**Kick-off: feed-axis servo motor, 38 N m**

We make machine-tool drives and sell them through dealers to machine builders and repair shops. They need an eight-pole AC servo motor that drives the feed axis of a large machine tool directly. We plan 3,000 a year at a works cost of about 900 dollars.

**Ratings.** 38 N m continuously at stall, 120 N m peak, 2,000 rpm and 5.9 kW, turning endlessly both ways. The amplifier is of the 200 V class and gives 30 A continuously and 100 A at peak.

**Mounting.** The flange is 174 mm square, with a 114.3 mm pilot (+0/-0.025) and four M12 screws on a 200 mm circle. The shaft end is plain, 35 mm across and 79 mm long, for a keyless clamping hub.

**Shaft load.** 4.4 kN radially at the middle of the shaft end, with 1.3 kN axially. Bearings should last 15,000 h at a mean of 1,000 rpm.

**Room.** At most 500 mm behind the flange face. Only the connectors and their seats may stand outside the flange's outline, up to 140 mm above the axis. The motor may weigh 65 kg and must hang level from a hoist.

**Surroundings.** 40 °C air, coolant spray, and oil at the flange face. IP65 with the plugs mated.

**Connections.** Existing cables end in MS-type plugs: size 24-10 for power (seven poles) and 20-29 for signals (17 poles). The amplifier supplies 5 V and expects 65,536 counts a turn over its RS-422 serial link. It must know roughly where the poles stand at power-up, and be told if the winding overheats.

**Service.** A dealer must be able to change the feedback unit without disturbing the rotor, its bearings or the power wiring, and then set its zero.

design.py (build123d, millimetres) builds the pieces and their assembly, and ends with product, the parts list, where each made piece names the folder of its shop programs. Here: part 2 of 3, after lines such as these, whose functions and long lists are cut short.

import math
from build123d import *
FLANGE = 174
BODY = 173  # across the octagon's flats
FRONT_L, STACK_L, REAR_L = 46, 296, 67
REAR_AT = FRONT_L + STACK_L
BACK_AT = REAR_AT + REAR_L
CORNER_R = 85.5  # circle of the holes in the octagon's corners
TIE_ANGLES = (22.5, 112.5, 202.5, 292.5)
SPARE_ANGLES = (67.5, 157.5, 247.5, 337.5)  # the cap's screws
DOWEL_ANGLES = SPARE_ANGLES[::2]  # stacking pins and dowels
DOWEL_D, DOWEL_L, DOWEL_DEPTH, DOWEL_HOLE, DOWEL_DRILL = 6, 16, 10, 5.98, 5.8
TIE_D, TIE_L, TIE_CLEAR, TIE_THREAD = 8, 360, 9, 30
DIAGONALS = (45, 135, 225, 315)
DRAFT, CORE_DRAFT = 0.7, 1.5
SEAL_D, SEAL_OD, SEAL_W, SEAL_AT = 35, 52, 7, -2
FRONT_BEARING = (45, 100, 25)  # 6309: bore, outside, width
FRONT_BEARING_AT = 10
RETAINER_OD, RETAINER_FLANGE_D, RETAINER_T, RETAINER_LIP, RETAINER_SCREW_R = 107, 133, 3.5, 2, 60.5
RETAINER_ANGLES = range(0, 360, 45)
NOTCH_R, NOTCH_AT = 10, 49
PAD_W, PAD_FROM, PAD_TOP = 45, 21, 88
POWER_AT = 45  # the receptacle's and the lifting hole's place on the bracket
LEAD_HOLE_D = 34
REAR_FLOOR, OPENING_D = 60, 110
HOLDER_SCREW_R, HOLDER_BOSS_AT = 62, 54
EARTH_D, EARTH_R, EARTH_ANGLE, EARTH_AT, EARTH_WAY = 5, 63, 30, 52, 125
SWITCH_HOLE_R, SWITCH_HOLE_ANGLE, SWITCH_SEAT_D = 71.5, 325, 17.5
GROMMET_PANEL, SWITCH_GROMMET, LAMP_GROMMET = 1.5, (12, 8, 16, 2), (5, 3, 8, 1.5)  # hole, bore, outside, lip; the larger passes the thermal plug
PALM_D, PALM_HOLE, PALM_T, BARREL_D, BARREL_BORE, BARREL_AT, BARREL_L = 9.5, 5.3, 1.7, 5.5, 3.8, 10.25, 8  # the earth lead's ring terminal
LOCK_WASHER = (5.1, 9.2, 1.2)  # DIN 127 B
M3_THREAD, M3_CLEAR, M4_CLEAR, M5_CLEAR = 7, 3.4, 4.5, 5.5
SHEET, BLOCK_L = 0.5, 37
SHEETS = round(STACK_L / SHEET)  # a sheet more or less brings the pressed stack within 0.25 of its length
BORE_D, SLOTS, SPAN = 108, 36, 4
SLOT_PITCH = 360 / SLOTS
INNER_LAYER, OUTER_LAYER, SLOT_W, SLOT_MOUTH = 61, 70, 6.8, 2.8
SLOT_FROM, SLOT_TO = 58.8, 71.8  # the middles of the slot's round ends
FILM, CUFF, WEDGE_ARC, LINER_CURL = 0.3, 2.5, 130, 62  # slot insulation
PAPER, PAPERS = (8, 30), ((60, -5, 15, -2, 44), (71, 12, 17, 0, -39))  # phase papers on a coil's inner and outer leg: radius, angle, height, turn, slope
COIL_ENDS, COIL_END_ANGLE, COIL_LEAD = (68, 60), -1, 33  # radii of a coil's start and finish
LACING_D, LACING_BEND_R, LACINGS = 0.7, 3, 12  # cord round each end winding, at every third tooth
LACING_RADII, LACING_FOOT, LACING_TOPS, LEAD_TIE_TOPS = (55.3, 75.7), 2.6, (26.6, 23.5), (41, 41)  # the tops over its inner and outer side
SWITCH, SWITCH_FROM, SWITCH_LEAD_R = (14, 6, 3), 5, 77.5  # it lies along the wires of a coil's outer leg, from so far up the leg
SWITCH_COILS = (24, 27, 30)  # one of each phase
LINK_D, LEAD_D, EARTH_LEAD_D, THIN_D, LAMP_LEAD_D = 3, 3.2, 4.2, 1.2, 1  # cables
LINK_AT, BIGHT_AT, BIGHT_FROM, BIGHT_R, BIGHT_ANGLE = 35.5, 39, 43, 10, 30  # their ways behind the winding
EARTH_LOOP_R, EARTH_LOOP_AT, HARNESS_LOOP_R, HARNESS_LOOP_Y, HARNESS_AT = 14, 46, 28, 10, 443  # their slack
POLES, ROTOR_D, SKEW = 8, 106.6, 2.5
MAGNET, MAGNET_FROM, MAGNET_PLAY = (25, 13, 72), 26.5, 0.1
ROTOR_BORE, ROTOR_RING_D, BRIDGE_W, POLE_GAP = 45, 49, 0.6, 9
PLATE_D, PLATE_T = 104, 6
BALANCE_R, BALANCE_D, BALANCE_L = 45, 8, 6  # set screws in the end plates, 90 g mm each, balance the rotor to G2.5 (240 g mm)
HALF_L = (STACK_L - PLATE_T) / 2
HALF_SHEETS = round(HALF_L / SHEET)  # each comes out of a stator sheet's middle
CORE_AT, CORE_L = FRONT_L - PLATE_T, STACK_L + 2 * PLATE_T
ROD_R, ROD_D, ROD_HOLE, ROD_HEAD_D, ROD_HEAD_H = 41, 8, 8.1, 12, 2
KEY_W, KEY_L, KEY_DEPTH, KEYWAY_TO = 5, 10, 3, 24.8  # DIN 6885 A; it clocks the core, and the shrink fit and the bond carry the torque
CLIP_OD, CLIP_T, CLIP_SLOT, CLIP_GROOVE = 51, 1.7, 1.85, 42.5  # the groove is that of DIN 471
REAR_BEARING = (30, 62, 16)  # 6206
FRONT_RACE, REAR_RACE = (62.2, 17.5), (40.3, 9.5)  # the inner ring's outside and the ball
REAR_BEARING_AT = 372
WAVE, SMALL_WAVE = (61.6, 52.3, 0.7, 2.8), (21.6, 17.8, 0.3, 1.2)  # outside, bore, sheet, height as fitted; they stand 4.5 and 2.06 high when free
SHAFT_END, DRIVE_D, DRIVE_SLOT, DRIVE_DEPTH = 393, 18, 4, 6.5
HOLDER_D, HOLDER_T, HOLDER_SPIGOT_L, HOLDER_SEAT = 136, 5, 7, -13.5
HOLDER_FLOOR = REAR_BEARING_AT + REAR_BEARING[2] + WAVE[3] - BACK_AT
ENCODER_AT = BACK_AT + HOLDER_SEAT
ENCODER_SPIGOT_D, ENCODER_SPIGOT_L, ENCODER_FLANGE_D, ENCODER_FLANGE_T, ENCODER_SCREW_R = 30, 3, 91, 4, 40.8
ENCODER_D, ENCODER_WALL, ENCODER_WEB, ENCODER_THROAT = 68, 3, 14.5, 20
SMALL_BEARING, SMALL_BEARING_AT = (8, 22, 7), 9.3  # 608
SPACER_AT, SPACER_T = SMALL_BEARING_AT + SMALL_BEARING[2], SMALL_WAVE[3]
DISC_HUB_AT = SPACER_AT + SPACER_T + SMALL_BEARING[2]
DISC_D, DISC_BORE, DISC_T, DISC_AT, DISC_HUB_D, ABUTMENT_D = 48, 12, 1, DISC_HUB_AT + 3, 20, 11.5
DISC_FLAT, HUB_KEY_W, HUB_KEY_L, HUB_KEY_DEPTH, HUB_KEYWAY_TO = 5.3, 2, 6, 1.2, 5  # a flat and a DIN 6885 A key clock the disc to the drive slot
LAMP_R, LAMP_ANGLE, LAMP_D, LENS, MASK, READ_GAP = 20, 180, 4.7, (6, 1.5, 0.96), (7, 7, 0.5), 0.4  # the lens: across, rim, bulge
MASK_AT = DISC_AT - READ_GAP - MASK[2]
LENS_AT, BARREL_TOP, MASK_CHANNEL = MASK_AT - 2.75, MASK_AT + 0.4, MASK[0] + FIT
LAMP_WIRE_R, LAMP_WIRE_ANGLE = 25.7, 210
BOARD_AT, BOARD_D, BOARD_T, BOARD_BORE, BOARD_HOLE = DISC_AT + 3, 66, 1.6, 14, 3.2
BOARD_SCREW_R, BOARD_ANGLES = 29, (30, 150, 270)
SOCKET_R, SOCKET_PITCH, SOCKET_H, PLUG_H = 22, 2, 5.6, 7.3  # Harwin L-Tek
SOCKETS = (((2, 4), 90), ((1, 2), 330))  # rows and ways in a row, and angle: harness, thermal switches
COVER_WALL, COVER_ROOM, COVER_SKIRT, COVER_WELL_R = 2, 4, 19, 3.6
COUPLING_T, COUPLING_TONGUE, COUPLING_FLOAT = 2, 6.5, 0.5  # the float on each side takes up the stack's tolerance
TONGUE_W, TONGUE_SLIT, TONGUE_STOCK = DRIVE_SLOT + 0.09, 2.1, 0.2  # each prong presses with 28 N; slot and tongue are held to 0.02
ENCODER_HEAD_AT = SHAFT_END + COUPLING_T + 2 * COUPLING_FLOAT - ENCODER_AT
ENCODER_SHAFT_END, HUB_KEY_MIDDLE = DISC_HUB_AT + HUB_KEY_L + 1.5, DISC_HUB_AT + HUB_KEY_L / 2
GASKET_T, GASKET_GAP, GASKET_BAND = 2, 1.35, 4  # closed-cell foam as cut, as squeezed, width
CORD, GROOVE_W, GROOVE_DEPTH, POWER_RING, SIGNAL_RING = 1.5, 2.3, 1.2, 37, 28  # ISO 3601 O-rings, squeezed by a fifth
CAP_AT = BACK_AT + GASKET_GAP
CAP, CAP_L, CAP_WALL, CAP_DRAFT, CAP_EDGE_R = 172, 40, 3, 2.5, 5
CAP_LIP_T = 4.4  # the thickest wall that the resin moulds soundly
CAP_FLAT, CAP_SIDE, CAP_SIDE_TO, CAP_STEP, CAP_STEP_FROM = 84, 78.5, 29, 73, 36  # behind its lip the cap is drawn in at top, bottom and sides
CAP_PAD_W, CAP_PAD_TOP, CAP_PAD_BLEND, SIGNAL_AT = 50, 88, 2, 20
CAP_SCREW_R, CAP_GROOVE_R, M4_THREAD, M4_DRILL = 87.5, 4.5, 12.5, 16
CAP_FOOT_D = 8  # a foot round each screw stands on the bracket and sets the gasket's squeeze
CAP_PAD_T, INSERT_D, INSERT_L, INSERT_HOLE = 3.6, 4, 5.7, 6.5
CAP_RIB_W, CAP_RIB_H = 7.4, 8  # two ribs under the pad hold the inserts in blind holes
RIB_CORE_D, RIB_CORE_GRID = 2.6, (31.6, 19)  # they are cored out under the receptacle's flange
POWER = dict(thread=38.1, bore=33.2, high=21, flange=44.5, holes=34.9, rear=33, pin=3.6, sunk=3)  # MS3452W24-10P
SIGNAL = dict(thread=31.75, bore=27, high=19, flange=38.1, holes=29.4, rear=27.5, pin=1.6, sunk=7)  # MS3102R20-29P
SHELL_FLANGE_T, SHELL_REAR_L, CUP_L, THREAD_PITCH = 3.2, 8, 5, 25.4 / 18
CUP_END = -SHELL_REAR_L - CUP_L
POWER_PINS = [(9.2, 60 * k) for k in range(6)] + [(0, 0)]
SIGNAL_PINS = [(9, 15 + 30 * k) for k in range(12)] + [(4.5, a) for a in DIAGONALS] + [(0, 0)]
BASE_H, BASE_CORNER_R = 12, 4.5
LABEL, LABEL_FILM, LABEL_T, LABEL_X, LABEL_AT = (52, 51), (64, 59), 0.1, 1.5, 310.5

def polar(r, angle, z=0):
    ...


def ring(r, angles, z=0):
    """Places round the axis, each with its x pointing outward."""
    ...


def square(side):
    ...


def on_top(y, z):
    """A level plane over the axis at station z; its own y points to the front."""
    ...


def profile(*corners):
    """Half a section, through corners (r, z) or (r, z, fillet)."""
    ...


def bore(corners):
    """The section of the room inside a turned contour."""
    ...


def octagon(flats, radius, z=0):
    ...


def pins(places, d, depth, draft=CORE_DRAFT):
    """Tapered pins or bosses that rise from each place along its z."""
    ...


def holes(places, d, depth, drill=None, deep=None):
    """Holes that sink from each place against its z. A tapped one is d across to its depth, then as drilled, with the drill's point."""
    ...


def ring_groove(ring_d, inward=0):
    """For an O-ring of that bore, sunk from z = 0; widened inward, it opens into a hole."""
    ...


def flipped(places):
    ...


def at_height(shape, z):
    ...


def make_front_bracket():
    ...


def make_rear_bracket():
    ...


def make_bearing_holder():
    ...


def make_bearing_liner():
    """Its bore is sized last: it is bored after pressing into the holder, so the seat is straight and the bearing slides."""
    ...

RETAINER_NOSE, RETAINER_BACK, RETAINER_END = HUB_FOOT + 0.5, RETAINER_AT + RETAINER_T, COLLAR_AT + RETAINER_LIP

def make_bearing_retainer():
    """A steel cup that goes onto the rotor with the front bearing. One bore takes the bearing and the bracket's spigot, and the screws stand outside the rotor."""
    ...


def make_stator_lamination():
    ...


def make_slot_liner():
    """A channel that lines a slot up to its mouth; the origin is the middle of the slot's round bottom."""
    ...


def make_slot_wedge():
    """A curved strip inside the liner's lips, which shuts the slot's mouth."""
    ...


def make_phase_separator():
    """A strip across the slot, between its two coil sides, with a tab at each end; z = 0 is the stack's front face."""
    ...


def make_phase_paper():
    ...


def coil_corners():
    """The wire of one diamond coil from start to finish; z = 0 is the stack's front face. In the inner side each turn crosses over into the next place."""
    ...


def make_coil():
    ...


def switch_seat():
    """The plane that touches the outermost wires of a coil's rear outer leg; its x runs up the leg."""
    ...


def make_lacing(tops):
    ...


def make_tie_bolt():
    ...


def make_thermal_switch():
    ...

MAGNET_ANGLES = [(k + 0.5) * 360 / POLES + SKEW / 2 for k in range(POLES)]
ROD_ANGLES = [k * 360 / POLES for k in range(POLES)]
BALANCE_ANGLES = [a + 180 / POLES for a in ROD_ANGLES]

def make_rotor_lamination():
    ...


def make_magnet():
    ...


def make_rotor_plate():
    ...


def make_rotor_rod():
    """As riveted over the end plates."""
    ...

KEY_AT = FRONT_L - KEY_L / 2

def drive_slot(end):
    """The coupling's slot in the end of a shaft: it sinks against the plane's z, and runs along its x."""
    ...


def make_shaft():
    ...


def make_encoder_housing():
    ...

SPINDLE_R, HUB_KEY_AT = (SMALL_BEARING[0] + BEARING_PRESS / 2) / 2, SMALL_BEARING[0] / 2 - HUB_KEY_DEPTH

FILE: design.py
ENCODER_SHAFT = [(SPINDLE_R - 0.4, ENCODER_SHAFT_END), (SPINDLE_R, ENCODER_SHAFT_END - 0.4), (SPINDLE_R, SMALL_BEARING_AT), (ABUTMENT_D / 2, SMALL_BEARING_AT),
                 (ABUTMENT_D / 2, SMALL_BEARING_AT - 1), (DRIVE_D / 2, SMALL_BEARING_AT - 1), (DRIVE_D / 2, ENCODER_HEAD_AT)]


def make_encoder_shaft():
    with BuildPart() as shaft:
        revolve(bore(ENCODER_SHAFT), Axis.Z)
        add(drive_slot(Plane.XY.offset(ENCODER_HEAD_AT).reverse()), mode=Mode.SUBTRACT)
        with BuildSketch(Plane.YZ.offset(HUB_KEY_AT)):
            with Locations((0, HUB_KEY_MIDDLE)):
                SlotOverall(HUB_KEY_L, HUB_KEY_W, rotation=90)
        extrude(amount=HUB_KEY_W, mode=Mode.SUBTRACT)
    return shaft.part


SPACER_BORE = SMALL_BEARING[0] + 0.1


def make_bearing_spacer():
    """It lies between the inner rings, and leaves the wave spring its room between the outer ones."""
    with BuildPart() as spacer:
        revolve(profile((SPACER_BORE / 2, 0), (ABUTMENT_D / 2, 0), (ABUTMENT_D / 2, SPACER_T), (SPACER_BORE / 2, SPACER_T)), Axis.Z)
    return spacer.part


DISC_HUB_BORE = SMALL_BEARING[0] - 0.02
DISC_HUB = [(DISC_BORE / 2 - 0.32, ENCODER_SHAFT_END), (DISC_BORE / 2 - 0.02, ENCODER_SHAFT_END - 0.3), (DISC_BORE / 2 - 0.02, DISC_AT), (DISC_HUB_D / 2, DISC_AT),
            (DISC_HUB_D / 2, DISC_HUB_AT + 1), (ABUTMENT_D / 2, DISC_HUB_AT + 1), (ABUTMENT_D / 2, DISC_HUB_AT)]


def make_disc_hub():
    with BuildPart() as hub:
        revolve(profile(*DISC_HUB, (DISC_HUB_BORE / 2 + 0.3, DISC_HUB_AT), (DISC_HUB_BORE / 2, DISC_HUB_AT + 0.3), (DISC_HUB_BORE / 2, ENCODER_SHAFT_END)), Axis.Z)
        with BuildSketch(Plane.XY.offset(DISC_HUB_AT)):
            Rectangle(HUB_KEYWAY_TO, HUB_KEY_W, align=(Align.MIN, Align.CENTER))
        extrude(amount=ENCODER_SHAFT_END - DISC_HUB_AT, mode=Mode.SUBTRACT)
        with Locations((0.02 - DISC_FLAT, 0, DISC_AT)):
            Box(DISC_BORE, DISC_BORE, HUB_KEY_L, align=(Align.MAX, Align.CENTER, Align.MIN), mode=Mode.SUBTRACT)
    return hub.part


TONGUES = (Plane.YX, Plane.XY.offset(COUPLING_T))  # each tongue's root; it runs along the plane's x


def coupling_moulding():
    with BuildPart() as moulding:
        with BuildSketch():
            Circle(DRIVE_D / 2)
        extrude(amount=COUPLING_T, taper=1)
        with BuildSketch(*TONGUES):
            Rectangle(DRIVE_D - 2, TONGUE_W + 2 * TONGUE_STOCK)
        extrude(amount=COUPLING_TONGUE, taper=0.5)
        chamfer(at_height(moulding, -COUPLING_TONGUE) + at_height(moulding, COUPLING_T + COUPLING_TONGUE), 0.5)
        with BuildSketch(*TONGUES):
            Rectangle(DRIVE_D, TONGUE_SLIT)
        extrude(amount=COUPLING_TONGUE, taper=-0.5, mode=Mode.SUBTRACT)
    return moulding.part


def make_coupling():
    """A cross slide: one tongue runs in the motor shaft's slot, the other, square to it, in the encoder's.
    Each is slit into two long prongs, and milled wider than its slot, so it springs against both flanks and leaves no backlash."""
    with BuildPart() as coupling:
        add(coupling_moulding())
        with BuildSketch(*TONGUES):
            Rectangle(DRIVE_D, DRIVE_D)
            Rectangle(DRIVE_D, TONGUE_W, mode=Mode.SUBTRACT)
        extrude(amount=COUPLING_TONGUE, mode=Mode.SUBTRACT)
    return coupling.part


def make_code_disc():
    """Its index and pole tracks are laid out from the flat in its bore."""
    with BuildSketch() as hole:
        Circle(DISC_BORE / 2)
        split(bisect_by=Plane.YZ.offset(-DISC_FLAT))
    with BuildPart() as disc:
        with BuildSketch():
            Circle(DISC_D / 2)
            add(hole.sketch, mode=Mode.SUBTRACT)
        extrude(amount=DISC_T)
    return disc.part


def make_mask():
    with BuildPart() as mask:
        Box(*MASK, align=(Align.CENTER, Align.CENTER, Align.MIN))
    return mask.part


def make_lamp():
    """A TO-46 can with a flat window; z = 0 is the top of its flange."""
    with BuildPart() as lamp:
        revolve(bore([(2.7, -0.3), (2.7, 0), (LAMP_D / 2, 0), (LAMP_D / 2, 3.4, 0.3)]), Axis.Z)
        with BuildSketch():
            with Locations((-1.27, 0), (1.27, 0)):
                Circle(0.225)
        extrude(amount=-4)
    return lamp.part


def make_lens():
    d, rim, bulge = LENS
    with BuildPart() as lens:
        with BuildSketch(Plane.XZ):
            with BuildLine():
                TangentArc((0, rim + bulge), (d / 2, rim), tangent=(1, 0))
                Polyline((d / 2, rim), (d / 2, 0), (0, 0), (0, rim + bulge))
            make_face()
        revolve(axis=Axis.Z)
    return lens.part


def make_encoder_board():
    with BuildPart() as board:
        with BuildSketch():
            Circle(BOARD_D / 2)
            Circle(BOARD_BORE / 2, mode=Mode.SUBTRACT)
            with Locations(*ring(BOARD_SCREW_R, BOARD_ANGLES)):
                Circle(BOARD_HOLE / 2, mode=Mode.SUBTRACT)
        extrude(amount=BOARD_T)
    return board.part


def socket_size(ways, margin=0):
    rows, in_a_row = ways
    return (rows + 1) * SOCKET_PITCH + 2 * margin, (in_a_row + 2) * SOCKET_PITCH + 0.1 + 2 * margin


def plug_section(ways, play):
    wide, long = socket_size(ways)
    with BuildSketch(Plane.XY.offset(1.5)) as section:
        Rectangle(wide - 1, long - 2)
        Rectangle(wide / 2, long - 5 - play, align=(Align.MIN, Align.CENTER))  # key
    return section.sketch


def make_board_socket(ways):
    with BuildPart() as socket:
        Box(*socket_size(ways), SOCKET_H, align=(Align.CENTER, Align.CENTER, Align.MIN))
        extrude(plug_section(ways, 0), SOCKET_H, mode=Mode.SUBTRACT)
    return socket.part


def make_board_plug(ways):
    wide, long = socket_size(ways)
    with BuildPart() as plug:
        extrude(plug_section(ways, 0.2), SOCKET_H - 1.5)
        with BuildSketch(Plane.XY.offset(SOCKET_H)):
            Rectangle(wide, long - 2)
        extrude(amount=PLUG_H - SOCKET_H)
    return plug.part


def make_encoder_cover():
    """A cup whose three wells press the board onto the housing; z = 0 is the board's top."""
    r, top = ENCODER_D / 2 + 0.6, COVER_ROOM + COVER_WALL
    with BuildPart() as cover:
        revolve(profile((0, COVER_ROOM), (r - 0.3, COVER_ROOM, 0.8), (r, -COVER_SKIRT), (r + COVER_WALL, -COVER_SKIRT), (r + COVER_WALL - 0.3, top, 1.5), (0, top)), Axis.Z)
        with BuildSketch(Plane.XY.offset(COVER_ROOM).reverse()):
            with Locations(*ring(BOARD_SCREW_R, [-a for a in BOARD_ANGLES])):
                Circle(COVER_WELL_R + COVER_WALL + 0.3)
        extrude(amount=COVER_ROOM, taper=1)
        add(pins(flipped(ring(BOARD_SCREW_R, BOARD_ANGLES, top)), 2 * COVER_WELL_R, top - COVER_WALL), mode=Mode.SUBTRACT)
        add(holes(ring(BOARD_SCREW_R, BOARD_ANGLES, COVER_WALL), M3_CLEAR, COVER_WALL), mode=Mode.SUBTRACT)
        with BuildSketch(Plane.XY.offset(COVER_ROOM)):
            for ways, angle in SOCKETS:
                with Locations(*ring(SOCKET_R, [angle])):
                    RectangleRounded(*socket_size(ways, 1), 1)
        extrude(amount=COVER_WALL, taper=2, mode=Mode.SUBTRACT)
    return cover.part


# ---------------------------------------------------------------- cap, connectors and label

SIGNAL_HOLE_D = SIGNAL["rear"] + 0.6
GROOVE_ANGLES = SPARE_ANGLES[::2]  # the screws at top and bottom stand in grooves
CAP_POCKETS = ((TIE_ANGLES[1::2], NOTCH_R), (TIE_ANGLES[::2], NOTCH_R + 2.5))  # wider at the sides, where the wall is drawn in
# Where the sealing wall runs inward: circle, angles, radius.
CAP_LOBES = (*[(CORNER_R, angles, r + CAP_WALL + 0.3) for angles, r in CAP_POCKETS], (CAP_SCREW_R, GROOVE_ANGLES, CAP_GROOVE_R + CAP_WALL))
CAP_BAY_W, CAP_BAY_TOP = CAP_PAD_W - 2 * CAP_WALL - 1, CAP_PAD_TOP - CAP_PAD_T  # the room under the pad
SIGNAL_SCREWS = [on_top(CAP_PAD_TOP, SIGNAL_AT).location * Pos(x, y) for x, y in square(SIGNAL["holes"])]


def cap_plan(inset):
    diagonal = CAP / 2 * math.sqrt(2)
    quarter = [(CAP_SIDE, CAP_SIDE_TO), (CAP_STEP, CAP_STEP_FROM), (CAP_STEP, diagonal - CAP_STEP), (diagonal - CAP_FLAT, CAP_FLAT)]
    half = quarter + [(-x, y) for x, y in reversed(quarter)]
    with BuildSketch() as plan:
        Polygon(*half, *[(-x, -y) for x, y in half], align=None)
        if inset:
            offset(amount=-inset, kind=Kind.INTERSECTION)
        fillet(plan.vertices(), CAP_EDGE_R + 1 - inset / 2)
    return plan.sketch


def cap_outside():
    with BuildPart() as pad:
        with BuildSketch():
            with Locations((0, CAP_PAD_TOP)):
                Rectangle(CAP_PAD_W, 12, align=(Align.CENTER, Align.MAX))
        extrude(amount=CAP_L)
        draft(pad.faces().filter_by(Axis.X), Plane.XY, 1)
        fillet(pad.faces().sort_by(Axis.Y)[-1].edges().filter_by(lambda e: abs(e.center().X) > 1), 3)
        extrude(cap_plan(0), CAP_L, taper=CAP_DRAFT)
        fillet(pad.edges(Select.NEW), CAP_PAD_BLEND)
        with BuildSketch():
            with Locations((0, CAP_PAD_TOP)):
                Rectangle(CAP_PAD_W + 2 * CAP_PAD_BLEND + 0.4, 24)
        extrude(amount=CAP_L + 1, taper=1, mode=Mode.INTERSECT)
    with BuildPart() as body:
        extrude(cap_plan(0), CAP_L, taper=CAP_DRAFT)
        fillet(at_height(body, CAP_L), CAP_WALL - 0.5)
        add(pins(flipped(ring(CAP_SCREW_R, GROOVE_ANGLES, CAP_L)), 2 * CAP_GROOVE_R + 1, CAP_L - 1, DRAFT), mode=Mode.SUBTRACT)
        extrude(octagon(CAP, CAP_EDGE_R), CAP_LIP_T, taper=CAP_DRAFT)
        add(pad.part)
        add(pins(flipped(ring(CAP_SCREW_R, SPARE_ANGLES)), CAP_FOOT_D, GASKET_GAP, 3))
    return body.part


def cap_room():
    """The sealed room, and four pockets outside its wall that lie over the tie bolts' notches."""
    depth = CAP_L - CAP_WALL
    with BuildPart() as hollow:
        extrude(cap_plan(CAP_WALL), depth, taper=CAP_DRAFT)
        fillet(at_height(hollow, depth), 1)
    with BuildPart() as pockets:
        for angles, r in CAP_POCKETS:
            add(pins(ring(CORNER_R, angles), 2 * r, depth + 1, DRAFT))
        add(hollow.part, mode=Mode.INTERSECT)
    with BuildPart() as ribs:
        with BuildSketch():
            with Locations(*[(side * SIGNAL["holes"] / 2, CAP_PAD_TOP) for side in (-1, 1)]):
                RectangleRounded(CAP_RIB_W, 2 * CAP_RIB_H, 2)
        extrude(amount=CAP_L, taper=-DRAFT)
    with BuildPart() as room:
        add(hollow.part)
        with BuildSketch():
            with Locations((0, CAP_BAY_TOP)):
                RectangleRounded(CAP_BAY_W, 15, 2, align=(Align.CENTER, Align.MAX))
        extrude(amount=depth, taper=DRAFT)
        for r, angles, lobe in CAP_LOBES:
            add(pins(flipped(ring(r, angles, CAP_L)), 2 * lobe + 0.8, CAP_L + 1, DRAFT), mode=Mode.SUBTRACT)
        add(pockets.part)
        add(ribs.part, mode=Mode.SUBTRACT)
    return room.part


def cap_side_cores():
    face = on_top(CAP_PAD_TOP, SIGNAL_AT).location
    cores = pins(flipped([face * place for place in GridLocations(*RIB_CORE_GRID, 2, 2).local_locations]), RIB_CORE_D, INSERT_HOLE, 1)
    return [*pins(flipped([face]), SIGNAL_HOLE_D, CAP_RIB_H + 1, 0.5), *holes(SIGNAL_SCREWS, INSERT_D, INSERT_HOLE), *cores, face * ring_groove(SIGNAL_RING, 1)]


def cap_screw_cores():
    return pins(flipped(ring(CAP_SCREW_R, SPARE_ANGLES, CAP_LIP_T)), M4_CLEAR + 0.2, CAP_LIP_T + GASKET_GAP, 1)


def make_cap():
    with BuildPart() as cap:
        add(cap_outside())
        add(cap_room(), mode=Mode.SUBTRACT)
        add(cap_side_cores(), mode=Mode.SUBTRACT)
        add(cap_screw_cores(), mode=Mode.SUBTRACT)
    return cap.part


def make_cap_gasket():
    with BuildSketch() as window:
        add(cap_plan(GASKET_BAND))
        for r, angles, lobe in CAP_LOBES:
            with Locations(*ring(r, angles)):
                Circle(lobe + 0.5, mode=Mode.SUBTRACT)
    with BuildPart() as gasket:
        with BuildSketch():
            add(octagon(CAP, CAP_EDGE_R))
            with Locations((0, CAP_PAD_TOP)):
                RectangleRounded(PAD_W, 6, 1.5, align=(Align.CENTER, Align.MAX))
            add(window.sketch, mode=Mode.SUBTRACT)
            with Locations(*ring(CAP_SCREW_R + 5, SPARE_ANGLES)):
                SlotCenterToCenter(10, CAP_FOOT_D + 0.4, mode=Mode.SUBTRACT)  # the cap's feet stand outside the seal and locate it
        extrude(amount=GASKET_T)
    return gasket.part


def base_cores():
    screws = pins([Pos(x, y) for x, y in square(POWER["holes"])], M3_CLEAR + 0.7, BASE_H)
    return [*pins([Pos()], LEAD_HOLE_D + 0.2, BASE_H), *screws, Rot(180, 0, 0) * ring_groove(POWER_RING)]


def make_connector_base():
    """Both faces are bare and bear metal to metal, which earths base and receptacle; an O-ring seals each."""
    with BuildPart() as base:
        with BuildSketch():
            RectangleRounded(POWER["flange"], POWER["flange"], BASE_CORNER_R)
        extrude(amount=BASE_H, taper=CORE_DRAFT)
        add(base_cores(), mode=Mode.SUBTRACT)
        add(Pos(0, 0, BASE_H) * ring_groove(POWER_RING), mode=Mode.SUBTRACT)
    return base.part


def retaining_rib(d):
    """What keeps a pin in the insulator, and the insulator in the shell."""
    with BuildPart() as rib:
        revolve(profile((d / 2 - 0.2, 1), (d / 2 + 0.4, 1), (d / 2 + 0.4, 2.5), (d / 2 - 0.2, 2.5)), Axis.Z)
    return rib.part


def make_receptacle_shell(size):
    """z = 0 is the flange's underside; the key lies toward the rear."""
    r, top = size["thread"] / 2, SHELL_FLANGE_T + size["high"]
    thread = [c for k in range(10) for c in ((r - 0.8, top - 3 - (k + 0.1) * THREAD_PITCH), (r, top - 3 - (k + 0.5) * THREAD_PITCH), (r, top - 3 - (k + 0.65) * THREAD_PITCH))]
    with BuildPart() as shell:
        with BuildSketch():
            RectangleRounded(size["flange"], size["flange"], BASE_CORNER_R)
            Circle(size["bore"] / 2 - 1.5, mode=Mode.SUBTRACT)
            with Locations(*square(size["holes"])):
                Circle(M3_CLEAR / 2, mode=Mode.SUBTRACT)
        extrude(amount=SHELL_FLANGE_T)
        revolve(profile((size["bore"] / 2, SHELL_FLANGE_T), (size["bore"] / 2, top - 0.4), (size["bore"] / 2 + 0.4, top), (r - 1.2, top), (r - 0.8, top - 0.4), *thread,
                        (r - 0.8, thread[-1][1] - 0.5), (r - 0.8, 1), (size["rear"] / 2, 1), (size["rear"] / 2, -SHELL_REAR_L),
                        (size["bore"] / 2 - 1.5, -SHELL_REAR_L), (size["bore"] / 2 - 1.5, SHELL_FLANGE_T)), Axis.Z)
        add(retaining_rib(size["bore"] - 3), mode=Mode.SUBTRACT)
        with Locations((0, -size["bore"] / 2, SHELL_FLANGE_T)):
            Box(2, 3, size["high"] - 1.5, align=(Align.CENTER, Align.CENTER, Align.MIN))
    return shell.part


def pin_places(layout):
    return [Pos(polar(r, a)) for r, a in layout]


def make_receptacle_insert(size, layout):
    with BuildPart() as insert:
        with BuildSketch(Plane.XY.offset(-SHELL_REAR_L)):
            Circle(size["bore"] / 2 - 1.5)
            with Locations(*pin_places(layout)):
                Circle(size["pin"] / 2, mode=Mode.SUBTRACT)
        extrude(amount=SHELL_REAR_L + SHELL_FLANGE_T)
        add(retaining_rib(size["bore"] - 3))
        add([place * retaining_rib(size["pin"]) for place in pin_places(layout)], mode=Mode.SUBTRACT)
    return insert.part


def make_receptacle_pin(size):
    r, tip = size["pin"] / 2, SHELL_FLANGE_T + size["high"] - size["sunk"]
    with BuildPart() as pin:
        revolve(bore([(r, tip, 0.7 * r), (r, -SHELL_REAR_L), (r + 0.5, -SHELL_REAR_L), (r + 0.5, -SHELL_REAR_L - CUP_L)]), Axis.Z)  # ends in its crimp barrel or solder cup
        add(retaining_rib(size["pin"]))
    return pin.part


def make_label(size):
    with BuildPart() as label:
        with BuildSketch():
            RectangleRounded(*size, 1.5)
        extrude(amount=LABEL_T)
    return label.part


# ---------------------------------------------------------------- standard parts

def make_socket_screw(d, length):
    """ISO 4762."""
    head, key = {4: (7, 3), 5: (8.5, 4)}[d]
    with BuildPart() as screw:
        revolve(bore([(d / 2 - 0.5, -length), (d / 2, 0.5 - length), (d / 2, 0), (head / 2, 0), (head / 2, 0.9 * d), (head / 2 - 0.1 * d, d)]), Axis.Z)
        with BuildSketch(Plane.XY.offset(d)):
            RegularPolygon(key / 2, 6, major_radius=False)
        extrude(amount=-0.55 * d, mode=Mode.SUBTRACT)
    return screw.part


def make_countersunk_screw(d, length):
    """ISO 10642."""
    with BuildPart() as screw:
        revolve(bore([(0.4 * d, -length), (d / 2, 0.1 * d - length), (d / 2, -0.62 * d), (1.12 * d, 0)]), Axis.Z)
        with BuildSketch():
            RegularPolygon(0.3125 * d, 6, major_radius=False)
        extrude(amount=-0.44 * d, mode=Mode.SUBTRACT)
    return screw.part


def make_set_screw(d, length):
    """ISO 4026."""
    with BuildPart() as screw:
        revolve(bore([(d / 2 - 0.6, -length), (d / 2, 0.6 - length), (d / 2, 0)]), Axis.Z)
        with BuildSketch():
            RegularPolygon(d / 4, 6, major_radius=False)
        extrude(amount=-0.39 * length, mode=Mode.SUBTRACT)
    return screw.part


def make_pan_screw(d, length):
    """ISO 7045."""
    head, high = {3: (5.6, 2.4), 4: (8, 3.1), 5: (9.5, 3.7)}[d]
    with BuildPart() as screw:
        revolve(bore([(0.38 * d, -length), (d / 2, 0.12 * d - length), (d / 2, 0), (head / 2, 0), (head / 2, high, 0.55 * high)]), Axis.Z)
        with BuildSketch(Plane.XY.offset(high)):
            Rectangle(0.55 * head, 0.2 * d)
            Rectangle(0.2 * d, 0.55 * head)
        extrude(amount=-0.55 * high, mode=Mode.SUBTRACT)
    return screw.part


def make_dowel():
    r = DOWEL_D / 2
    with BuildPart() as dowel:
        revolve(bore([(r - 0.6, 0), (r, 0.6), (r, DOWEL_L - 0.6), (r - 0.6, DOWEL_L)]), Axis.Z)
    return dowel.part


def make_insert():
    with BuildPart() as insert:
        revolve(profile((1.5, 0), (INSERT_D / 2, 0), (INSERT_D / 2, -INSERT_L), (1.5, -INSERT_L)), Axis.Z)
    return insert.part


def make_o_ring(ring_d):
    with BuildPart() as o_ring:
        Torus((ring_d + CORD) / 2, CORD / 2)
    return o_ring.part


def make_lock_washer():
    """Pressed flat."""
    inner, outer, thick = LOCK_WASHER
    with BuildPart() as washer:
        revolve(profile((inner / 2, 0), (outer / 2, 0), (outer / 2, thick), (inner / 2, thick)), Axis.Z, 355)
    return washer.part


def make_key(wide, long):
    with BuildPart() as key:
        with BuildSketch():
            SlotOverall(long, wide)
        extrude(amount=wide)
        chamfer(at_height(key, 0) + at_height(key, wide), 0.06 * wide)
    return key.part


def make_inner_ring(size, land, ball=0):
    d, _, wide = size
    with BuildPart() as inner:
        revolve(profile((d / 2, 0, 0.3), (land / 2, 0), (land / 2, wide), (d / 2, wide, 0.3)), Axis.Z)
        if ball:
            with Locations((0, 0, wide / 2)):
                Torus(sum(size[:2]) / 4, ball / 2 + 0.02, mode=Mode.SUBTRACT)  # raceway
    return inner.part


def make_outer_ring(size, land, ball=0):
    """The outer ring with its balls and seals, as one; the large bearings' seals lie below the ring's faces."""
    _, d, wide = size
    r, rim = land / 2 + 0.3, d / 2 - (land - size[0]) / 2
    seals = [(rim, wide), (rim, wide - 0.5), (r, wide - 0.5), (r, 0.5), (rim, 0.5), (rim, 0)] if ball else [(r, wide), (r, 0)]
    with BuildPart() as outer:
        revolve(profile((d / 2 - 0.3, 0), (d / 2, 0.3), (d / 2, wide - 0.3), (d / 2 - 0.3, wide), *seals), Axis.Z)
        if ball:
            with Locations((0, 0, wide / 2)):
                Torus(sum(size[:2]) / 4, ball / 2)
    return outer.part


def make_circlip():
    """A spiral ring, which has no ears and so fits behind the seal's shoulder."""
    with BuildPart() as clip:
        revolve(profile((CLIP_GROOVE / 2, 0), (CLIP_OD / 2, 0), (CLIP_OD / 2, CLIP_T), (CLIP_GROOVE / 2, CLIP_T)), Axis.Z, 355)
    return clip.part


def make_wave_spring(outside, inside, sheet, high):
    wave = (high - sheet) / 2
    rims = [Edge.make_spline([polar(d / 2, a, wave + wave * math.cos(math.radians(3 * a))) for a in range(0, 360, 10)], periodic=True) for d in (inside, outside)]
    with BuildPart() as spring:
        extrude(Face.make_surface_from_curves(*rims), amount=sheet, dir=(0, 0, 1))
    return spring.part


def make_oil_seal():
    """The spring side faces the machine's oil; z = 0 is that side."""
    r, h, w = SEAL_D / 2, (SEAL_OD - SEAL_D) / 2, SEAL_W
    case = [(0.93, 0), (1, 0.1), (1, 0.9), (0.93, 1), (0.76, 1), (0.72, 0.95), (0.72, 0.28)]
    lip = [(0.3, 0.28), (0.25, 0.42), (0.3, 0.56), (0.41, 0.62), (0.41, 0.7), (0.3, 0.76), (0.36, 0.8), (0.36, 0.88), (0.3, 0.95), (0.23, 0.95), (0, 0.72), (0.205, 0.28), (0.22, 0)]
    with BuildPart() as seal:
        revolve(profile(*[(r + a * h, w - b * w) for a, b in case], *[(r + a * w, w - b * w) for a, b in lip]), Axis.Z)
    return seal.part


def make_grommet(hole, inside, outside, lip):
    r, groove, rim = inside / 2, hole / 2, outside / 2
    with BuildPart() as grommet:
        revolve(profile((r, -lip, 0.3), (rim, -lip, 0.6), (rim, 0, 0.6), (groove, 0), (groove, GROMMET_PANEL), (rim, GROMMET_PANEL, 0.6),
                        (rim, GROMMET_PANEL + lip, 0.6), (r, GROMMET_PANEL + lip, 0.3)), Axis.Z)
    return grommet.part


def make_ring_terminal():
    with BuildPart() as terminal:
        with BuildSketch():
            Circle(PALM_D / 2)
            Rectangle(BARREL_AT + 0.6, 0.85 * BARREL_D, align=(Align.MIN, Align.CENTER))
            Circle(PALM_HOLE / 2, mode=Mode.SUBTRACT)
        extrude(amount=PALM_T)
        with BuildSketch(Plane.YZ.offset(BARREL_AT)):
            with Locations((0, BARREL_D / 2)):
                Circle(BARREL_D / 2)
                Circle(BARREL_BORE / 2, mode=Mode.SUBTRACT)
        extrude(amount=BARREL_L)
    return terminal.part


# ---------------------------------------------------------------- places

AXIS_HEIGHT = FLANGE / 2
MOTOR = Plane(origin=(0, 0, AXIS_HEIGHT), x_dir=(-1, 0, 0), z_dir=(0, 1, 0)).location
STACK, REAR, HOLDER, ENCODER, ON_CAP = (MOTOR * Pos(0, 0, z) for z in (FRONT_L, REAR_AT, BACK_AT, ENCODER_AT, CAP_AT))
BOARD_TOP = ENCODER * Pos(0, 0, BOARD_AT + BOARD_T)
PAD = REAR * on_top(PAD_TOP, POWER_AT).location
POWER_FACE = PAD * Pos(0, 0, BASE_H)
SIGNAL_FACE = ON_CAP * on_top(CAP_PAD_TOP, SIGNAL_AT).location
EARTH = REAR * Pos(polar(EARTH_R, EARTH_ANGLE, EARTH_AT)) * Rot(0, 0, EARTH_WAY) * Rot(180, 0, 0)
LAMP = ENCODER * ring(LAMP_R, [LAMP_ANGLE], ENCODER_WEB)[0]
SWITCH_WAY, LAMP_WAY = REAR * ring(SWITCH_HOLE_R, [SWITCH_HOLE_ANGLE])[0], ENCODER * ring(LAMP_WIRE_R, [LAMP_WIRE_ANGLE])[0]
HARNESS_SOCKET, SWITCH_SOCKET = (BOARD_TOP * ring(SOCKET_R, [angle])[0] for _, angle in SOCKETS)
SLOT_ANGLES = [k * SLOT_PITCH for k in range(SLOTS)]
LACING_ANGLES = [SLOT_PITCH / 2 + k * 360 / LACINGS for k in range(LACINGS)]
FIRST_COIL = 60  # the line ends lie under the power receptacle
COILS = [STACK * Rot(0, 0, FIRST_COIL + a) for a in SLOT_ANGLES]
LAST_OF_PHASE = [k for k in range(SLOTS) if k % 3]  # the coils run U U W V V U W W V; these lie next to one of another phase
PHASE_PAPERS = [COILS[k] * Pos(polar(r, a, z + side * h)) * Rot(0, 0, a + turn) * Rot(side * slope, 0, 0)
                for k in LAST_OF_PHASE for z, side in ((0, -1), (STACK_L, 1)) for r, a, h, turn, slope in PAPERS]
SWITCHES = [COILS[k] * switch_seat().location for k in SWITCH_COILS]

STATOR_SHEETS = [STACK * Pos(0, 0, k * SHEET) * Rot(0, 0, 180 * (k * SHEET // BLOCK_L)) for k in range(SHEETS)]  # every other block is turned half round
HALVES = [(0, 1), (HALF_L + PLATE_T, -1)]  # where each half of the rotor starts; the rear one's sheets are turned over
ROTOR_SHEETS = [STACK * Pos(0, 0, z + (k + (side < 0)) * SHEET) * Rot(180 * (side < 0), 0, 0) for z, side in HALVES for k in range(HALF_SHEETS)]
MAGNETS = [STACK * p for z, side in HALVES for row in (0.25, HALF_L / 2 + 0.25) for p in ring(MAGNET_FROM, [side * a for a in MAGNET_ANGLES], z + row)]


def point(place, *at):
    return [round(v, 2) for v in (place * Pos(*at)).position]


def way(place, *direction):
    return [round(v, 3) for v in (place * Pos(*direction)).position - place.position]


def stop(place, at, direction):
    """A point of a cable, and the way it runs there."""
    return ["frame", point(place, *at), way(place, *direction)]


def cable(d, colour, *stops):
    return {"d": d, "finish": f"{colour} plastic", "through": list(stops)}


def loop(place, r, angles, sense):
    """Points of a cable that runs round a circle."""
    return [stop(place, polar(r, a), polar(sense, a + 90)) for a in angles]


def winding_cables():
    """Each path's six coils are wound in one string, so the sleeved crossovers between them are the same uncut wire; only the twelve ends are joined.
    Crossovers, star links and leads lie on the winding under the lead ties. Each lead then turns back in a bight that clears the holder,
    so its crimped contact reaches out of the bracket and is snapped into the receptacle there."""
    corners, cables, stars = coil_corners(), [], ([], [])
    tips = [(corners[k][0], (corners[k][0] - corners[j][0]).normalized()) for k, j in ((0, 1), (-1, -2))]
    links, bights = REAR * Pos(0, 0, LINK_AT), REAR * Pos(0, 0, BIGHT_AT)

    def tip(coil, end, sense):
        return stop(COILS[coil % SLOTS], tips[end][0], tips[end][1] * sense)

    def link(first, second, colour, lane):
        (a, p), (b, q) = first, second
        sense, r = 1 if b > a else -1, (COIL_ENDS[p] + COIL_ENDS[q]) / 2 + lane * LINK_D
        valleys = [FIRST_COIL + COIL_END_ANGLE + (k + sense / 2) * SLOT_PITCH for k in range(a, b, sense)]
        return cable(LINK_D, colour, tip(a, p, 1), *loop(links, r, valleys, sense), tip(b, q, -1))

    def lead(cup, coil, end, colour, lane):
        angle, r = (FIRST_COIL + coil * SLOT_PITCH) % 360, BIGHT_FROM + lane * LEAD_D
        side = 1 if angle > 70 else -1
        far, steps = angle + side * BIGHT_ANGLE, max(1, int(abs(angle + side * BIGHT_ANGLE - 90) / BIGHT_ANGLE))
        inward = loop(bights, r, [far - side * k * BIGHT_ANGLE for k in reversed(range(steps))], side)
        turn = stop(bights, polar(r + BIGHT_R, far) + polar(side * BIGHT_R, far + 90), polar(1, far))
        outward = loop(bights, r + 2 * BIGHT_R, (far, angle + side * SLOT_PITCH), -side)
        return cable(LEAD_D, colour, stop(POWER_FACE, polar(*POWER_PINS[cup], CUP_END), (0, 0, -1)), *inward, turn, *outward, tip(coil, end, -1))

    for phase, (colour, cups) in enumerate((("red", (5, 0)), ("white", (1, 2)), ("black", (3, 4)))):
        coils = [(3 * phase + 9 * pair + k, entry) for pair in range(POLES // 2) for k, entry in ((0, 0), (1, 0), (5, 1))]  # with the end at which the current enters
        for path, cup, star in zip((coils[:6], coils[:5:-1]), cups, stars):
            cables += [link((a, 1 - p), (b, q), colour, phase - 1) for (a, p), (b, q) in zip(path, path[1:])]
            cables.append(lead(cup, *path[0], colour, phase))
            star.append((path[-1][0], 1 - path[-1][1]))
    return cables + [link(a, b, "blue", 2) for star in stars for a, b in zip(star, star[1:])]


def earth_cable():
    """It lies in a loop, and so is the last to come taut."""
    slack = loop(REAR * Pos(-EARTH_LOOP_R, BORE_D / 2, EARTH_LOOP_AT), EARTH_LOOP_R, (360, 270, 180, 90), -1)
    return cable(EARTH_LEAD_D, "green", stop(POWER_FACE, (0, 0, CUP_END), (0, 0, -1)), *slack, stop(EARTH, (BARREL_AT + BARREL_L, 0, BARREL_D / 2), (-1, 0, 0)))


def signal_cables():
    """The harness from the board to the receptacle, the three thermal switches in series, and the lamp's pair.
    The harness lies in a loop behind the encoder, so the cap comes off far enough to reach its plug."""
    colours, cables = ("red", "red", "black", "black", "blue", "white", "yellow", "green"), []
    for k, (colour, pin) in enumerate(zip(colours, (6, 7, 14, 8, 9, 15, 10, 11))):
        row, across = (0.5 - k // 4) * SOCKET_PITCH, (k % 4 - 1.5) * SOCKET_PITCH  # J1's outer row has 5 V and ground, its inner row the data and request pairs
        slack = loop(MOTOR * Pos(-HARNESS_LOOP_R, HARNESS_LOOP_Y, HARNESS_AT + row * 0.7), HARNESS_LOOP_R - across, (0, -90, -180, -250), -1)
        cables.append(cable(THIN_D, colour, stop(HARNESS_SOCKET, (row, across, PLUG_H), (0, 0, 1)), *slack, stop(SIGNAL_FACE, polar(*SIGNAL_PINS[pin], CUP_END), (0, 0, 1))))

    def terminal(k, side, sense):
        """A switch's lead leaves its upper end and rises outside the winding to the links."""
        return [stop(SWITCHES[k], (SWITCH[0], side * 1.5, SWITCH[2] / 2), (sense, 0, 0)), stop(COILS[SWITCH_COILS[k]], polar(SWITCH_LEAD_R, 3 + side, STACK_L + COIL_LEAD), (0, 0, sense))][::sense]

    cables += [cable(THIN_D, "white", *terminal(k, 1, 1), *terminal(k + 1, -1, -1)) for k in range(len(SWITCHES) - 1)]
    for side, colour, switch in ((-1, "red", 0), (1, "black", -1)):
        cables.append(cable(THIN_D, "white", *terminal(switch, side, 1),
                            stop(SWITCH_WAY, (0, side * 0.7, REAR_FLOOR - 4), (0, 0, 1)), stop(SWITCH_WAY, (0, side * 0.7, REAR_L + 12), (0, 0, 1)),
                            stop(SWITCH_WAY, (-34, side, HARNESS_AT - REAR_AT), (-1, 0, 0)), stop(SWITCH_SOCKET, (0, side, PLUG_H), (0, 0, -1))))
        cables.append(cable(LAMP_LEAD_D, colour, stop(LAMP, (side * 1.27, 0, -4), (0, 0, -1)), stop(LAMP_WAY, (0, side * 0.7, ENCODER_WEB - 5), (0, 0, 1)),
                            stop(LAMP_WAY, (0, side * 0.7, ENCODER_WEB + 4), (0, 0, 1)), stop(LAMP_WAY, (0, side * 1.27, BOARD_AT), (0, 0, 1))))
    return cables


def copies(name, first, last=None):
    return [f"{name}-{k}" for k in (range(first, last + 1) if last else range(1, first + 1))]


if __name__ == "__main__":
    stator_lamination, rotor_lamination, coil, liner, wedge = make_stator_lamination(), make_rotor_lamination(), make_coil(), make_slot_liner(), make_slot_wedge()
    separator, magnet, plate, rod, dowel, insert = make_phase_separator(), make_magnet(), make_rotor_plate(), make_rotor_rod(), make_dowel(), make_insert()
    lacing, lead_tie, paper, switch = make_lacing(LACING_TOPS), make_lacing(LEAD_TIE_TOPS), make_phase_paper(), make_thermal_switch()
    power_ring, power_pin, signal_pin, balance_screw = make_o_ring(POWER_RING), make_receptacle_pin(POWER), make_receptacle_pin(SIGNAL), make_set_screw(BALANCE_D, BALANCE_L)
    small_inner, small_outer = make_inner_ring(SMALL_BEARING, 12.5), make_outer_ring(SMALL_BEARING, 12.5)
    small_bearings = [ENCODER * Pos(0, 0, z) for z in (SMALL_BEARING_AT, SPACER_AT + SPACER_T)]
    tie_bolt, retainer_screw, holder_screw, encoder_screw = make_tie_bolt(), make_countersunk_screw(4, 10), make_socket_screw(5, 16), make_socket_screw(4, 12)
    cap_screw, power_screw, signal_screw, board_screw = make_pan_screw(4, 16), make_pan_screw(3, 20), make_pan_screw(3, 8), make_pan_screw(3, 10)
    on_stack = MOTOR * on_top(BODY / 2, LABEL_AT).location * Pos(LABEL_X, 0)
    assembly = Compound(children=[
        MOTOR * make_front_bracket(),  # Front bracket-1
        *[place * stator_lamination for place in STATOR_SHEETS],  # Stator lamination
        REAR * make_rear_bracket(),  # Rear bracket-1
        *[REAR * place * tie_bolt for place in ring(CORNER_R, TIE_ANGLES, NOTCH_AT)],  # Tie bolt
        *[MOTOR * place * dowel for z in (FRONT_L - DOWEL_DEPTH, REAR_AT + DOWEL_DEPTH - DOWEL_L) for place in ring(CORNER_R, DOWEL_ANGLES, z)],  # Dowel
        *[STACK * place * liner for place in ring(SLOT_TO, SLOT_ANGLES, -CUFF)],  # Slot liner
        *[STACK * place * Rot(0, 0, 180 - WEDGE_ARC / 2) * wedge for place in ring(SLOT_FROM, SLOT_ANGLES, -CUFF)],  # Slot wedge
        *[place * coil for place in COILS],  # Coil
        *[STACK * place * separator for place in ring((INNER_LAYER + OUTER_LAYER) / 2, SLOT_ANGLES)],  # Phase separator
        *[place * paper for place in PHASE_PAPERS],  # Phase paper
        *[STACK * place * Rot(turn, 0, 0) * lacing for z, turn in ((0, 180), (STACK_L, 0)) for place in ring(0, LACING_ANGLES, z)],  # Lacing
        *[REAR * Rot(0, 0, a + 2 * SLOT_PITCH) * lead_tie for a in LACING_ANGLES],  # Lead tie
        *[place * switch for place in SWITCHES],  # Thermal switch
        MOTOR * Pos(0, 0, SEAL_AT) * make_oil_seal(),  # Oil seal-1
        MOTOR * Pos(0, 0, FRONT_BEARING_AT) * make_outer_ring(FRONT_BEARING, *FRONT_RACE),  # Front bearing outer-1
        MOTOR * Pos(0, 0, FRONT_BEARING_AT) * make_inner_ring(FRONT_BEARING, *FRONT_RACE),  # Front bearing inner-1
        MOTOR * make_bearing_retainer(),  # Bearing retainer-1
        *[MOTOR * place * retainer_screw for place in ring(RETAINER_SCREW_R, RETAINER_ANGLES, RETAINER_BACK)],  # Retainer screw
        MOTOR * make_shaft(),  # Shaft-1
        MOTOR * Pos(0, 0, FRONT_BEARING_AT - CLIP_T) * make_circlip(),  # Circlip-1
        MOTOR * Plane((ROTOR_BORE / 2 - KEY_DEPTH, 0, KEY_AT), x_dir=(0, 0, 1), z_dir=(1, 0, 0)).location * make_key(KEY_W, KEY_L),  # Key-1
        *[MOTOR * Pos(0, 0, CORE_AT + k * (HALF_L + PLATE_T)) * plate for k in range(3)],  # Rotor plate
        *[place * rotor_lamination for place in ROTOR_SHEETS],  # Rotor lamination
        *[place * magnet for place in MAGNETS],  # Magnet
        *[MOTOR * place * rod for place in ring(ROD_R, ROD_ANGLES, CORE_AT)],  # Rotor rod
        *[MOTOR * ring(BALANCE_R, BALANCE_ANGLES, z)[k] * Rot(turn, 0, 0) * balance_screw for z, k, turn in ((CORE_AT - 0.5, 1, 180), (CORE_AT + CORE_L + 0.5, 5, 0))],  # Balance screw
        MOTOR * Pos(0, 0, REAR_BEARING_AT) * make_outer_ring(REAR_BEARING, *REAR_RACE),  # Rear bearing outer-1
        MOTOR * Pos(0, 0, REAR_BEARING_AT) * make_inner_ring(REAR_BEARING, *REAR_RACE),  # Rear bearing inner-1
        HOLDER * Pos(0, 0, HOLDER_FLOOR - WAVE[3]) * make_wave_spring(*WAVE),  # Wave spring-1
        HOLDER * make_bearing_holder(),  # Bearing holder-1
        HOLDER * make_bearing_liner(),  # Bearing liner-1
        *[HOLDER * place * holder_screw for place in ring(HOLDER_SCREW_R, DIAGONALS, HOLDER_T)],  # Holder screw
        MOTOR * Pos(0, 0, SHAFT_END + COUPLING_FLOAT) * make_coupling(),  # Coupling-1
        ENCODER * make_encoder_housing(),  # Encoder housing-1
        *[ENCODER * place * encoder_screw for place in ring(ENCODER_SCREW_R, DIAGONALS, ENCODER_FLANGE_T)],  # Encoder screw
        *[place * small_outer for place in small_bearings],  # Encoder bearing outer
        *[place * small_inner for place in small_bearings],  # Encoder bearing inner
        ENCODER * make_encoder_shaft(),  # Encoder shaft-1
        ENCODER * Pos(0, 0, SPACER_AT) * make_bearing_spacer(),  # Bearing spacer-1
        ENCODER * Pos(0, 0, SPACER_AT) * make_wave_spring(*SMALL_WAVE),  # Encoder spring-1
        ENCODER * Plane((HUB_KEY_AT, 0, HUB_KEY_MIDDLE), x_dir=(0, 0, 1), z_dir=(1, 0, 0)).location * make_key(HUB_KEY_W, HUB_KEY_L),  # Hub key-1
        ENCODER * make_disc_hub(),  # Disc hub-1
        ENCODER * Pos(0, 0, DISC_AT) * make_code_disc(),  # Code disc-1
        ENCODER * ring(LAMP_R, [LAMP_ANGLE], MASK_AT)[0] * make_mask(),  # Encoder mask-1
        ENCODER * ring(LAMP_R, [LAMP_ANGLE], LENS_AT)[0] * make_lens(),  # Encoder lens-1
        LAMP * make_lamp(),  # Encoder lamp-1
        ENCODER * Pos(0, 0, BOARD_AT) * make_encoder_board(),  # Encoder board-1
        HARNESS_SOCKET * make_board_socket(SOCKETS[0][0]),  # Harness socket-1
        HARNESS_SOCKET * make_board_plug(SOCKETS[0][0]),  # Harness plug-1
        SWITCH_SOCKET * make_board_socket(SOCKETS[1][0]),  # Thermal socket-1
        SWITCH_SOCKET * make_board_plug(SOCKETS[1][0]),  # Thermal plug-1
        BOARD_TOP * make_encoder_cover(),  # Encoder cover-1
        *[BOARD_TOP * place * board_screw for place in ring(BOARD_SCREW_R, BOARD_ANGLES, COVER_WALL)],  # Board screw
        LAMP_WAY * Pos(0, 0, ENCODER_WEB) * make_grommet(*LAMP_GROMMET),  # Grommet-1
        SWITCH_WAY * Pos(0, 0, REAR_FLOOR) * make_grommet(*SWITCH_GROMMET),  # Plug grommet-1
        EARTH * make_ring_terminal(),  # Earth terminal-1
        EARTH * Pos(0, 0, PALM_T) * make_lock_washer(),  # Earth washer-1
        EARTH * Pos(0, 0, PALM_T + LOCK_WASHER[2]) * make_pan_screw(EARTH_D, 12),  # Earth screw-1
        *[PAD * Pos(0, 0, z) * power_ring for z in (GROOVE_DEPTH / 2, BASE_H - GROOVE_DEPTH / 2)],  # Power O-ring
        PAD * make_connector_base(),  # Connector base-1
        POWER_FACE * make_receptacle_shell(POWER),  # Power receptacle-1
        POWER_FACE * make_receptacle_insert(POWER, POWER_PINS),  # Power insulator-1
        *[POWER_FACE * place * power_pin for place in pin_places(POWER_PINS)],  # Power pin
        *[POWER_FACE * Pos(x, y, SHELL_FLANGE_T) * power_screw for x, y in square(POWER["holes"])],  # Power screw
        HOLDER * Pos(0, 0, (GASKET_GAP - GASKET_T) / 2) * make_cap_gasket(),  # Cap gasket-1
        ON_CAP * make_cap(),  # Cap-1
        *[ON_CAP * place * cap_screw for place in ring(CAP_SCREW_R, SPARE_ANGLES, CAP_LIP_T)],  # Cap screw
        *[ON_CAP * place * insert for place in SIGNAL_SCREWS],  # Cap insert
        SIGNAL_FACE * Pos(0, 0, -GROOVE_DEPTH / 2) * make_o_ring(SIGNAL_RING),  # Signal O-ring-1
        SIGNAL_FACE * make_receptacle_shell(SIGNAL),  # Signal receptacle-1
        SIGNAL_FACE * make_receptacle_insert(SIGNAL, SIGNAL_PINS),  # Signal insulator-1
        *[SIGNAL_FACE * place * signal_pin for place in pin_places(SIGNAL_PINS)],  # Signal pin
        *[SIGNAL_FACE * Pos(x, y, SHELL_FLANGE_T) * signal_screw for x, y in square(SIGNAL["holes"])],  # Signal screw
        on_stack * make_label(LABEL_FILM),  # Label film-1
        on_stack * Pos(0, 0, LABEL_T) * make_label(LABEL),  # Rating label-1
    ])

    stator, rotor = copies("Stator lamination", SHEETS), copies("Rotor lamination", 2 * HALF_SHEETS)
    liners, separators, wedges, coils = (copies(name, SLOTS) for name in ("Slot liner", "Phase separator", "Slot wedge", "Coil"))
    lacings, magnets, rods, plates = copies("Lacing", 2 * LACINGS), copies("Magnet", len(MAGNETS)), copies("Rotor rod", POLES), copies("Rotor plate", 3)
    papers, ties, switches = copies("Phase paper", len(PHASE_PAPERS)), copies("Lead tie", LACINGS), copies("Thermal switch", len(SWITCHES))
    power_unit = ["Power receptacle-1", "Power insulator-1", *copies("Power pin", len(POWER_PINS))]
    signal_unit = ["Signal receptacle-1", "Signal insulator-1", *copies("Signal pin", len(SIGNAL_PINS))]
    locked = [("Tie bolt", 4, "Front bracket-1"), ("Retainer screw", 8, "Front bracket-1"), ("Holder screw", 4, "Rear bracket-1"), ("Power screw", 4, "Rear bracket-1"),
              ("Cap screw", 4, "Rear bracket-1"), ("Encoder screw", 4, "Bearing holder-1"), ("Board screw", 3, "Encoder housing-1")]
    BLACK, FROM_REAR, FROM_FRONT, FROM_ABOVE = "#2b292a paint", [0, 1, 0], [0, -1, 0], [0, 0, 1]
    POWER_NAME = "MS3452W24-10P sealed box receptacle, IP67, 7 snap-in crimp pins size 8 with MS3348 barrel reducers for 2.5 and 6 mm2, 46 A, 700 V"
    SIGNAL_NAME = "MS3102R20-29P sealed box receptacle, IP67, 17 pins size 16, 13 A"
    FRONT_NAME, REAR_NAME = "ball bearing 6309-2RS, 45 x 100 x 25, 55.3 kN", "ball bearing 6206-2RS, 30 x 62 x 16, 19.5 kN"
    TRACKS = "512 lines, index, and U, V, W commutation tracks for 8 poles"

    def made(folder, material, finish, **more):
        return {"folder": folder, "material": material, "finish": finish, **more}

    def bought(name, material, finish, grams, **more):
        return {"bought": name, "material": material, "finish": finish, "grams": grams, **more}

    def put(names, side, travel):
        return {"put": names if isinstance(names, list) else [names], "from": side, "travel": travel}

    def band(d, z, size):
        """The limits of the round face of that diameter at station z."""
        return {"at": [0, round(d / 2, 3), round(z, 2)], "size": size}

    def rotor_half(k):
        sheets, blocks = rotor[k * HALF_SHEETS:(k + 1) * HALF_SHEETS], magnets[2 * k * POLES:2 * (k + 1) * POLES]
        travel = SHAFT_END - FRONT_L - k * HALF_L
        return [*[put(sheet, FROM_REAR, travel) for sheet in sheets], put(blocks[:POLES], FROM_REAR, travel), put(blocks[POLES:], FROM_REAR, travel), put(plates[k + 1], FROM_REAR, travel - HALF_L)]

    product = {
        "name": "AC servo motor, 38 N m, 2000 rpm, 174 mm flange",
        "yearly": 3000,
        "pieces": {
            "Front bracket": made("front_bracket", "aluminium A356", BLACK),
            "Rear bracket": made("rear_bracket", "aluminium A356", BLACK),
            "Stator lamination": made("stator_lamination", "electrical steel M400-50A", BLACK),
            "Tie bolt": made("tie_bolt", "alloy steel 42CrMo4", "blackened steel", threads=[{"male": True, "d": TIE_D, "pitch": 1.25, "from": [0, 0, -TIE_L], "to": [0, 0, TIE_THREAD - TIE_L]}]),
            "Slot liner": made("slot_liner", "PET laminate, aramid-faced, class F", "white plastic", flexible=True),
            "Slot wedge": made("slot_wedge", "PET laminate, aramid-faced, class F", "white plastic", flexible=True),
            "Phase separator": made("phase_separator", "PET laminate, aramid-faced, class F", "white plastic", flexible=True),
            "Phase paper": made("phase_paper", "PET laminate, aramid-faced, class F", "white plastic", flexible=True),
            "Coil": made("coil", "copper", "copper", flexible=True),
            "Bearing retainer": made("bearing_retainer", "structural steel S355", "steel"),
            "Shaft": made("shaft", "steel C45", "bright steel"),
            "Rotor plate": made("rotor_plate", "stainless steel 304", "stainless steel"),
            "Rotor lamination": made("rotor_lamination", "electrical steel M400-50A", "steel"),
            "Rotor rod": made("rotor_rod", "cold-heading steel C10C", "steel", set=True),
            "Bearing holder": made("bearing_holder", "aluminium A380", "aluminium"),
            "Bearing liner": made("bearing_liner", "structural steel S355", "steel"),
            "Coupling": made("coupling", "PPS-GF40", "black plastic"),
            "Encoder housing": made("encoder_housing", "aluminium A380", "aluminium"),
            "Encoder shaft": made("encoder_shaft", "stainless steel 303", "stainless steel"),
            "Bearing spacer": made("bearing_spacer", "stainless steel 303", "stainless steel"),
            "Disc hub": made("disc_hub", "aluminium 7075-T6", "aluminium"),
            "Encoder board": made("encoder_board", "FR4", "green"),
            "Encoder cover": made("encoder_cover", "PBT-GF30", "black plastic"),
            "Connector base": made("connector_base", "aluminium A380", "black paint"),
            "Cap gasket": made("cap_gasket", "foam", "black rubber"),  # closed-cell nitrile, self-adhesive on the cap's side
            "Cap": made("cap", "PBT-GF30 V0", "#d8383e plastic"),
            "Label film": made("label_film", "PET", "#343236 plastic"),
            "Rating label": made("rating_label", "PET", "#f0d018 plastic"),
            "Magnet": bought("ferrite block magnet 25 x 13 x 72, Br 0.44 T, HcJ 350 kA/m, magnetised across the 13", "ferrite", "dark grey", 115),
            "Lacing": bought("polyester lacing cord 0.7, class F", "polyester", "white", 0.03, flexible=True),
            "Lead tie": bought("polyester lacing cord 0.7, class F", "polyester", "white", 0.04, flexible=True),
            "Thermal switch": bought("winding thermostat, thermal cut-out 140 C, opens when hot, 250 V 2 A, case and leads with reinforced insulation to IEC 61800-5-1, 4 kV",
                                     "steel, sleeved", "white plastic", 1),
            "Oil seal": bought("rotary shaft seal 35 x 52 x 7, type A, nbr", "rubber", "black rubber", 17),
            "Front bearing outer": bought(FRONT_NAME, "bearing steel 100Cr6", "bright steel", 570),
            "Front bearing inner": bought(FRONT_NAME, "bearing steel 100Cr6", "bright steel", 260),
            "Rear bearing outer": bought(REAR_NAME, "bearing steel 100Cr6", "bright steel", 135),
            "Rear bearing inner": bought(REAR_NAME, "bearing steel 100Cr6", "bright steel", 65),
            "Encoder bearing outer": {"bought": "BEARING 608"},
            "Encoder bearing inner": {"bought": "BEARING 608"},
            "Circlip": bought("spiral retaining ring (circlip) for a 45 shaft, 42.5 x 51 x 1.7, groove 42.5 x 1.85", "spring steel", "blackened spring steel", 8.2, flexible=True),
            "Wave spring": bought("wave spring washer for bearing 6206, 61.6 x 52.3 x 0.7, 4.5 high, 120 N at 2.8", "spring steel", "bright steel", 4.6),
            "Encoder spring": bought("wave spring washer for bearing 608, 21.6 x 17.8 x 0.3, 30 N", "spring steel", "bright steel", 0.28, flexible=True),
            "Key": bought("parallel key DIN6885 A 5 x 5 x 10, steel C45", "steel C45", "steel", 1.7),
            "Hub key": bought("parallel key DIN6885 A 2 x 2 x 6, steel C45", "steel C45", "steel", 0.17),
            "Code disc": bought(f"glass code disc 48 x 12 x 1 with a flat in its bore, {TRACKS}", "glass", "clear", 4.2),
            "Encoder mask": bought(f"glass reticle 7 x 7 x 0.5, with eight windows for {TRACKS}", "glass", "clear", 0.1),
            "Encoder lens": bought("plano-convex lens 6 x 2.5, f 10", "glass", "clear", 0.14),
            "Encoder lamp": bought("infrared point-source LED, 850 nm, 0.15 chip, TO-46 with a flat window, 20 mA, 125 C", "steel", "bright steel", 0.3),
            "Harness socket": bought("Harwin Datamate L-Tek keyed board socket, 2 x 4 ways, 3 A, 125 C", "PPS", "black plastic", 0.7),
            "Harness plug": bought("Harwin Datamate L-Tek keyed crimp plug, 2 x 4 ways, 3 A, 125 C", "PPS", "black plastic", 0.6),
            "Thermal socket": bought("Harwin Datamate L-Tek keyed board socket, 2 ways, 3 A, 125 C", "PPS", "black plastic", 0.3),
            "Thermal plug": bought("Harwin Datamate L-Tek keyed crimp plug, 2 ways, 3 A, 125 C", "PPS", "black plastic", 0.2),
            "Plug grommet": bought("rubber grommet for a 12 mm hole, 12 x 8, 1.5 mm panel", "rubber", "black rubber", 0.9, flexible=True),
            "Grommet": bought("rubber grommet for a 5 mm hole, 5 x 3, 1.5 mm panel", "rubber", "black rubber", 0.2, flexible=True),
            "Earth terminal": bought("bare ring terminal 6 mm2, M5", "copper, tinned", "tin", 2.2),
            "Earth washer": bought("spring lock washer M5, DIN 127 B, 5.1 x 9.2 x 1.2", "zinc steel", "zinc steel", 0.36),
            "Power O-ring": {"bought": f"ORING {POWER_RING}x{CORD}"},
            "Signal O-ring": {"bought": f"ORING {SIGNAL_RING}x{CORD}"},
            "Power receptacle": bought(POWER_NAME, "aluminium", "#161616 paint", 27),
            "Power insulator": bought(POWER_NAME, "silicone", "black rubber", 11),
            "Power pin": bought(POWER_NAME, "brass, silver plated", "silver", 3),
            "Signal receptacle": bought(SIGNAL_NAME, "aluminium", "#161616 paint", 20),
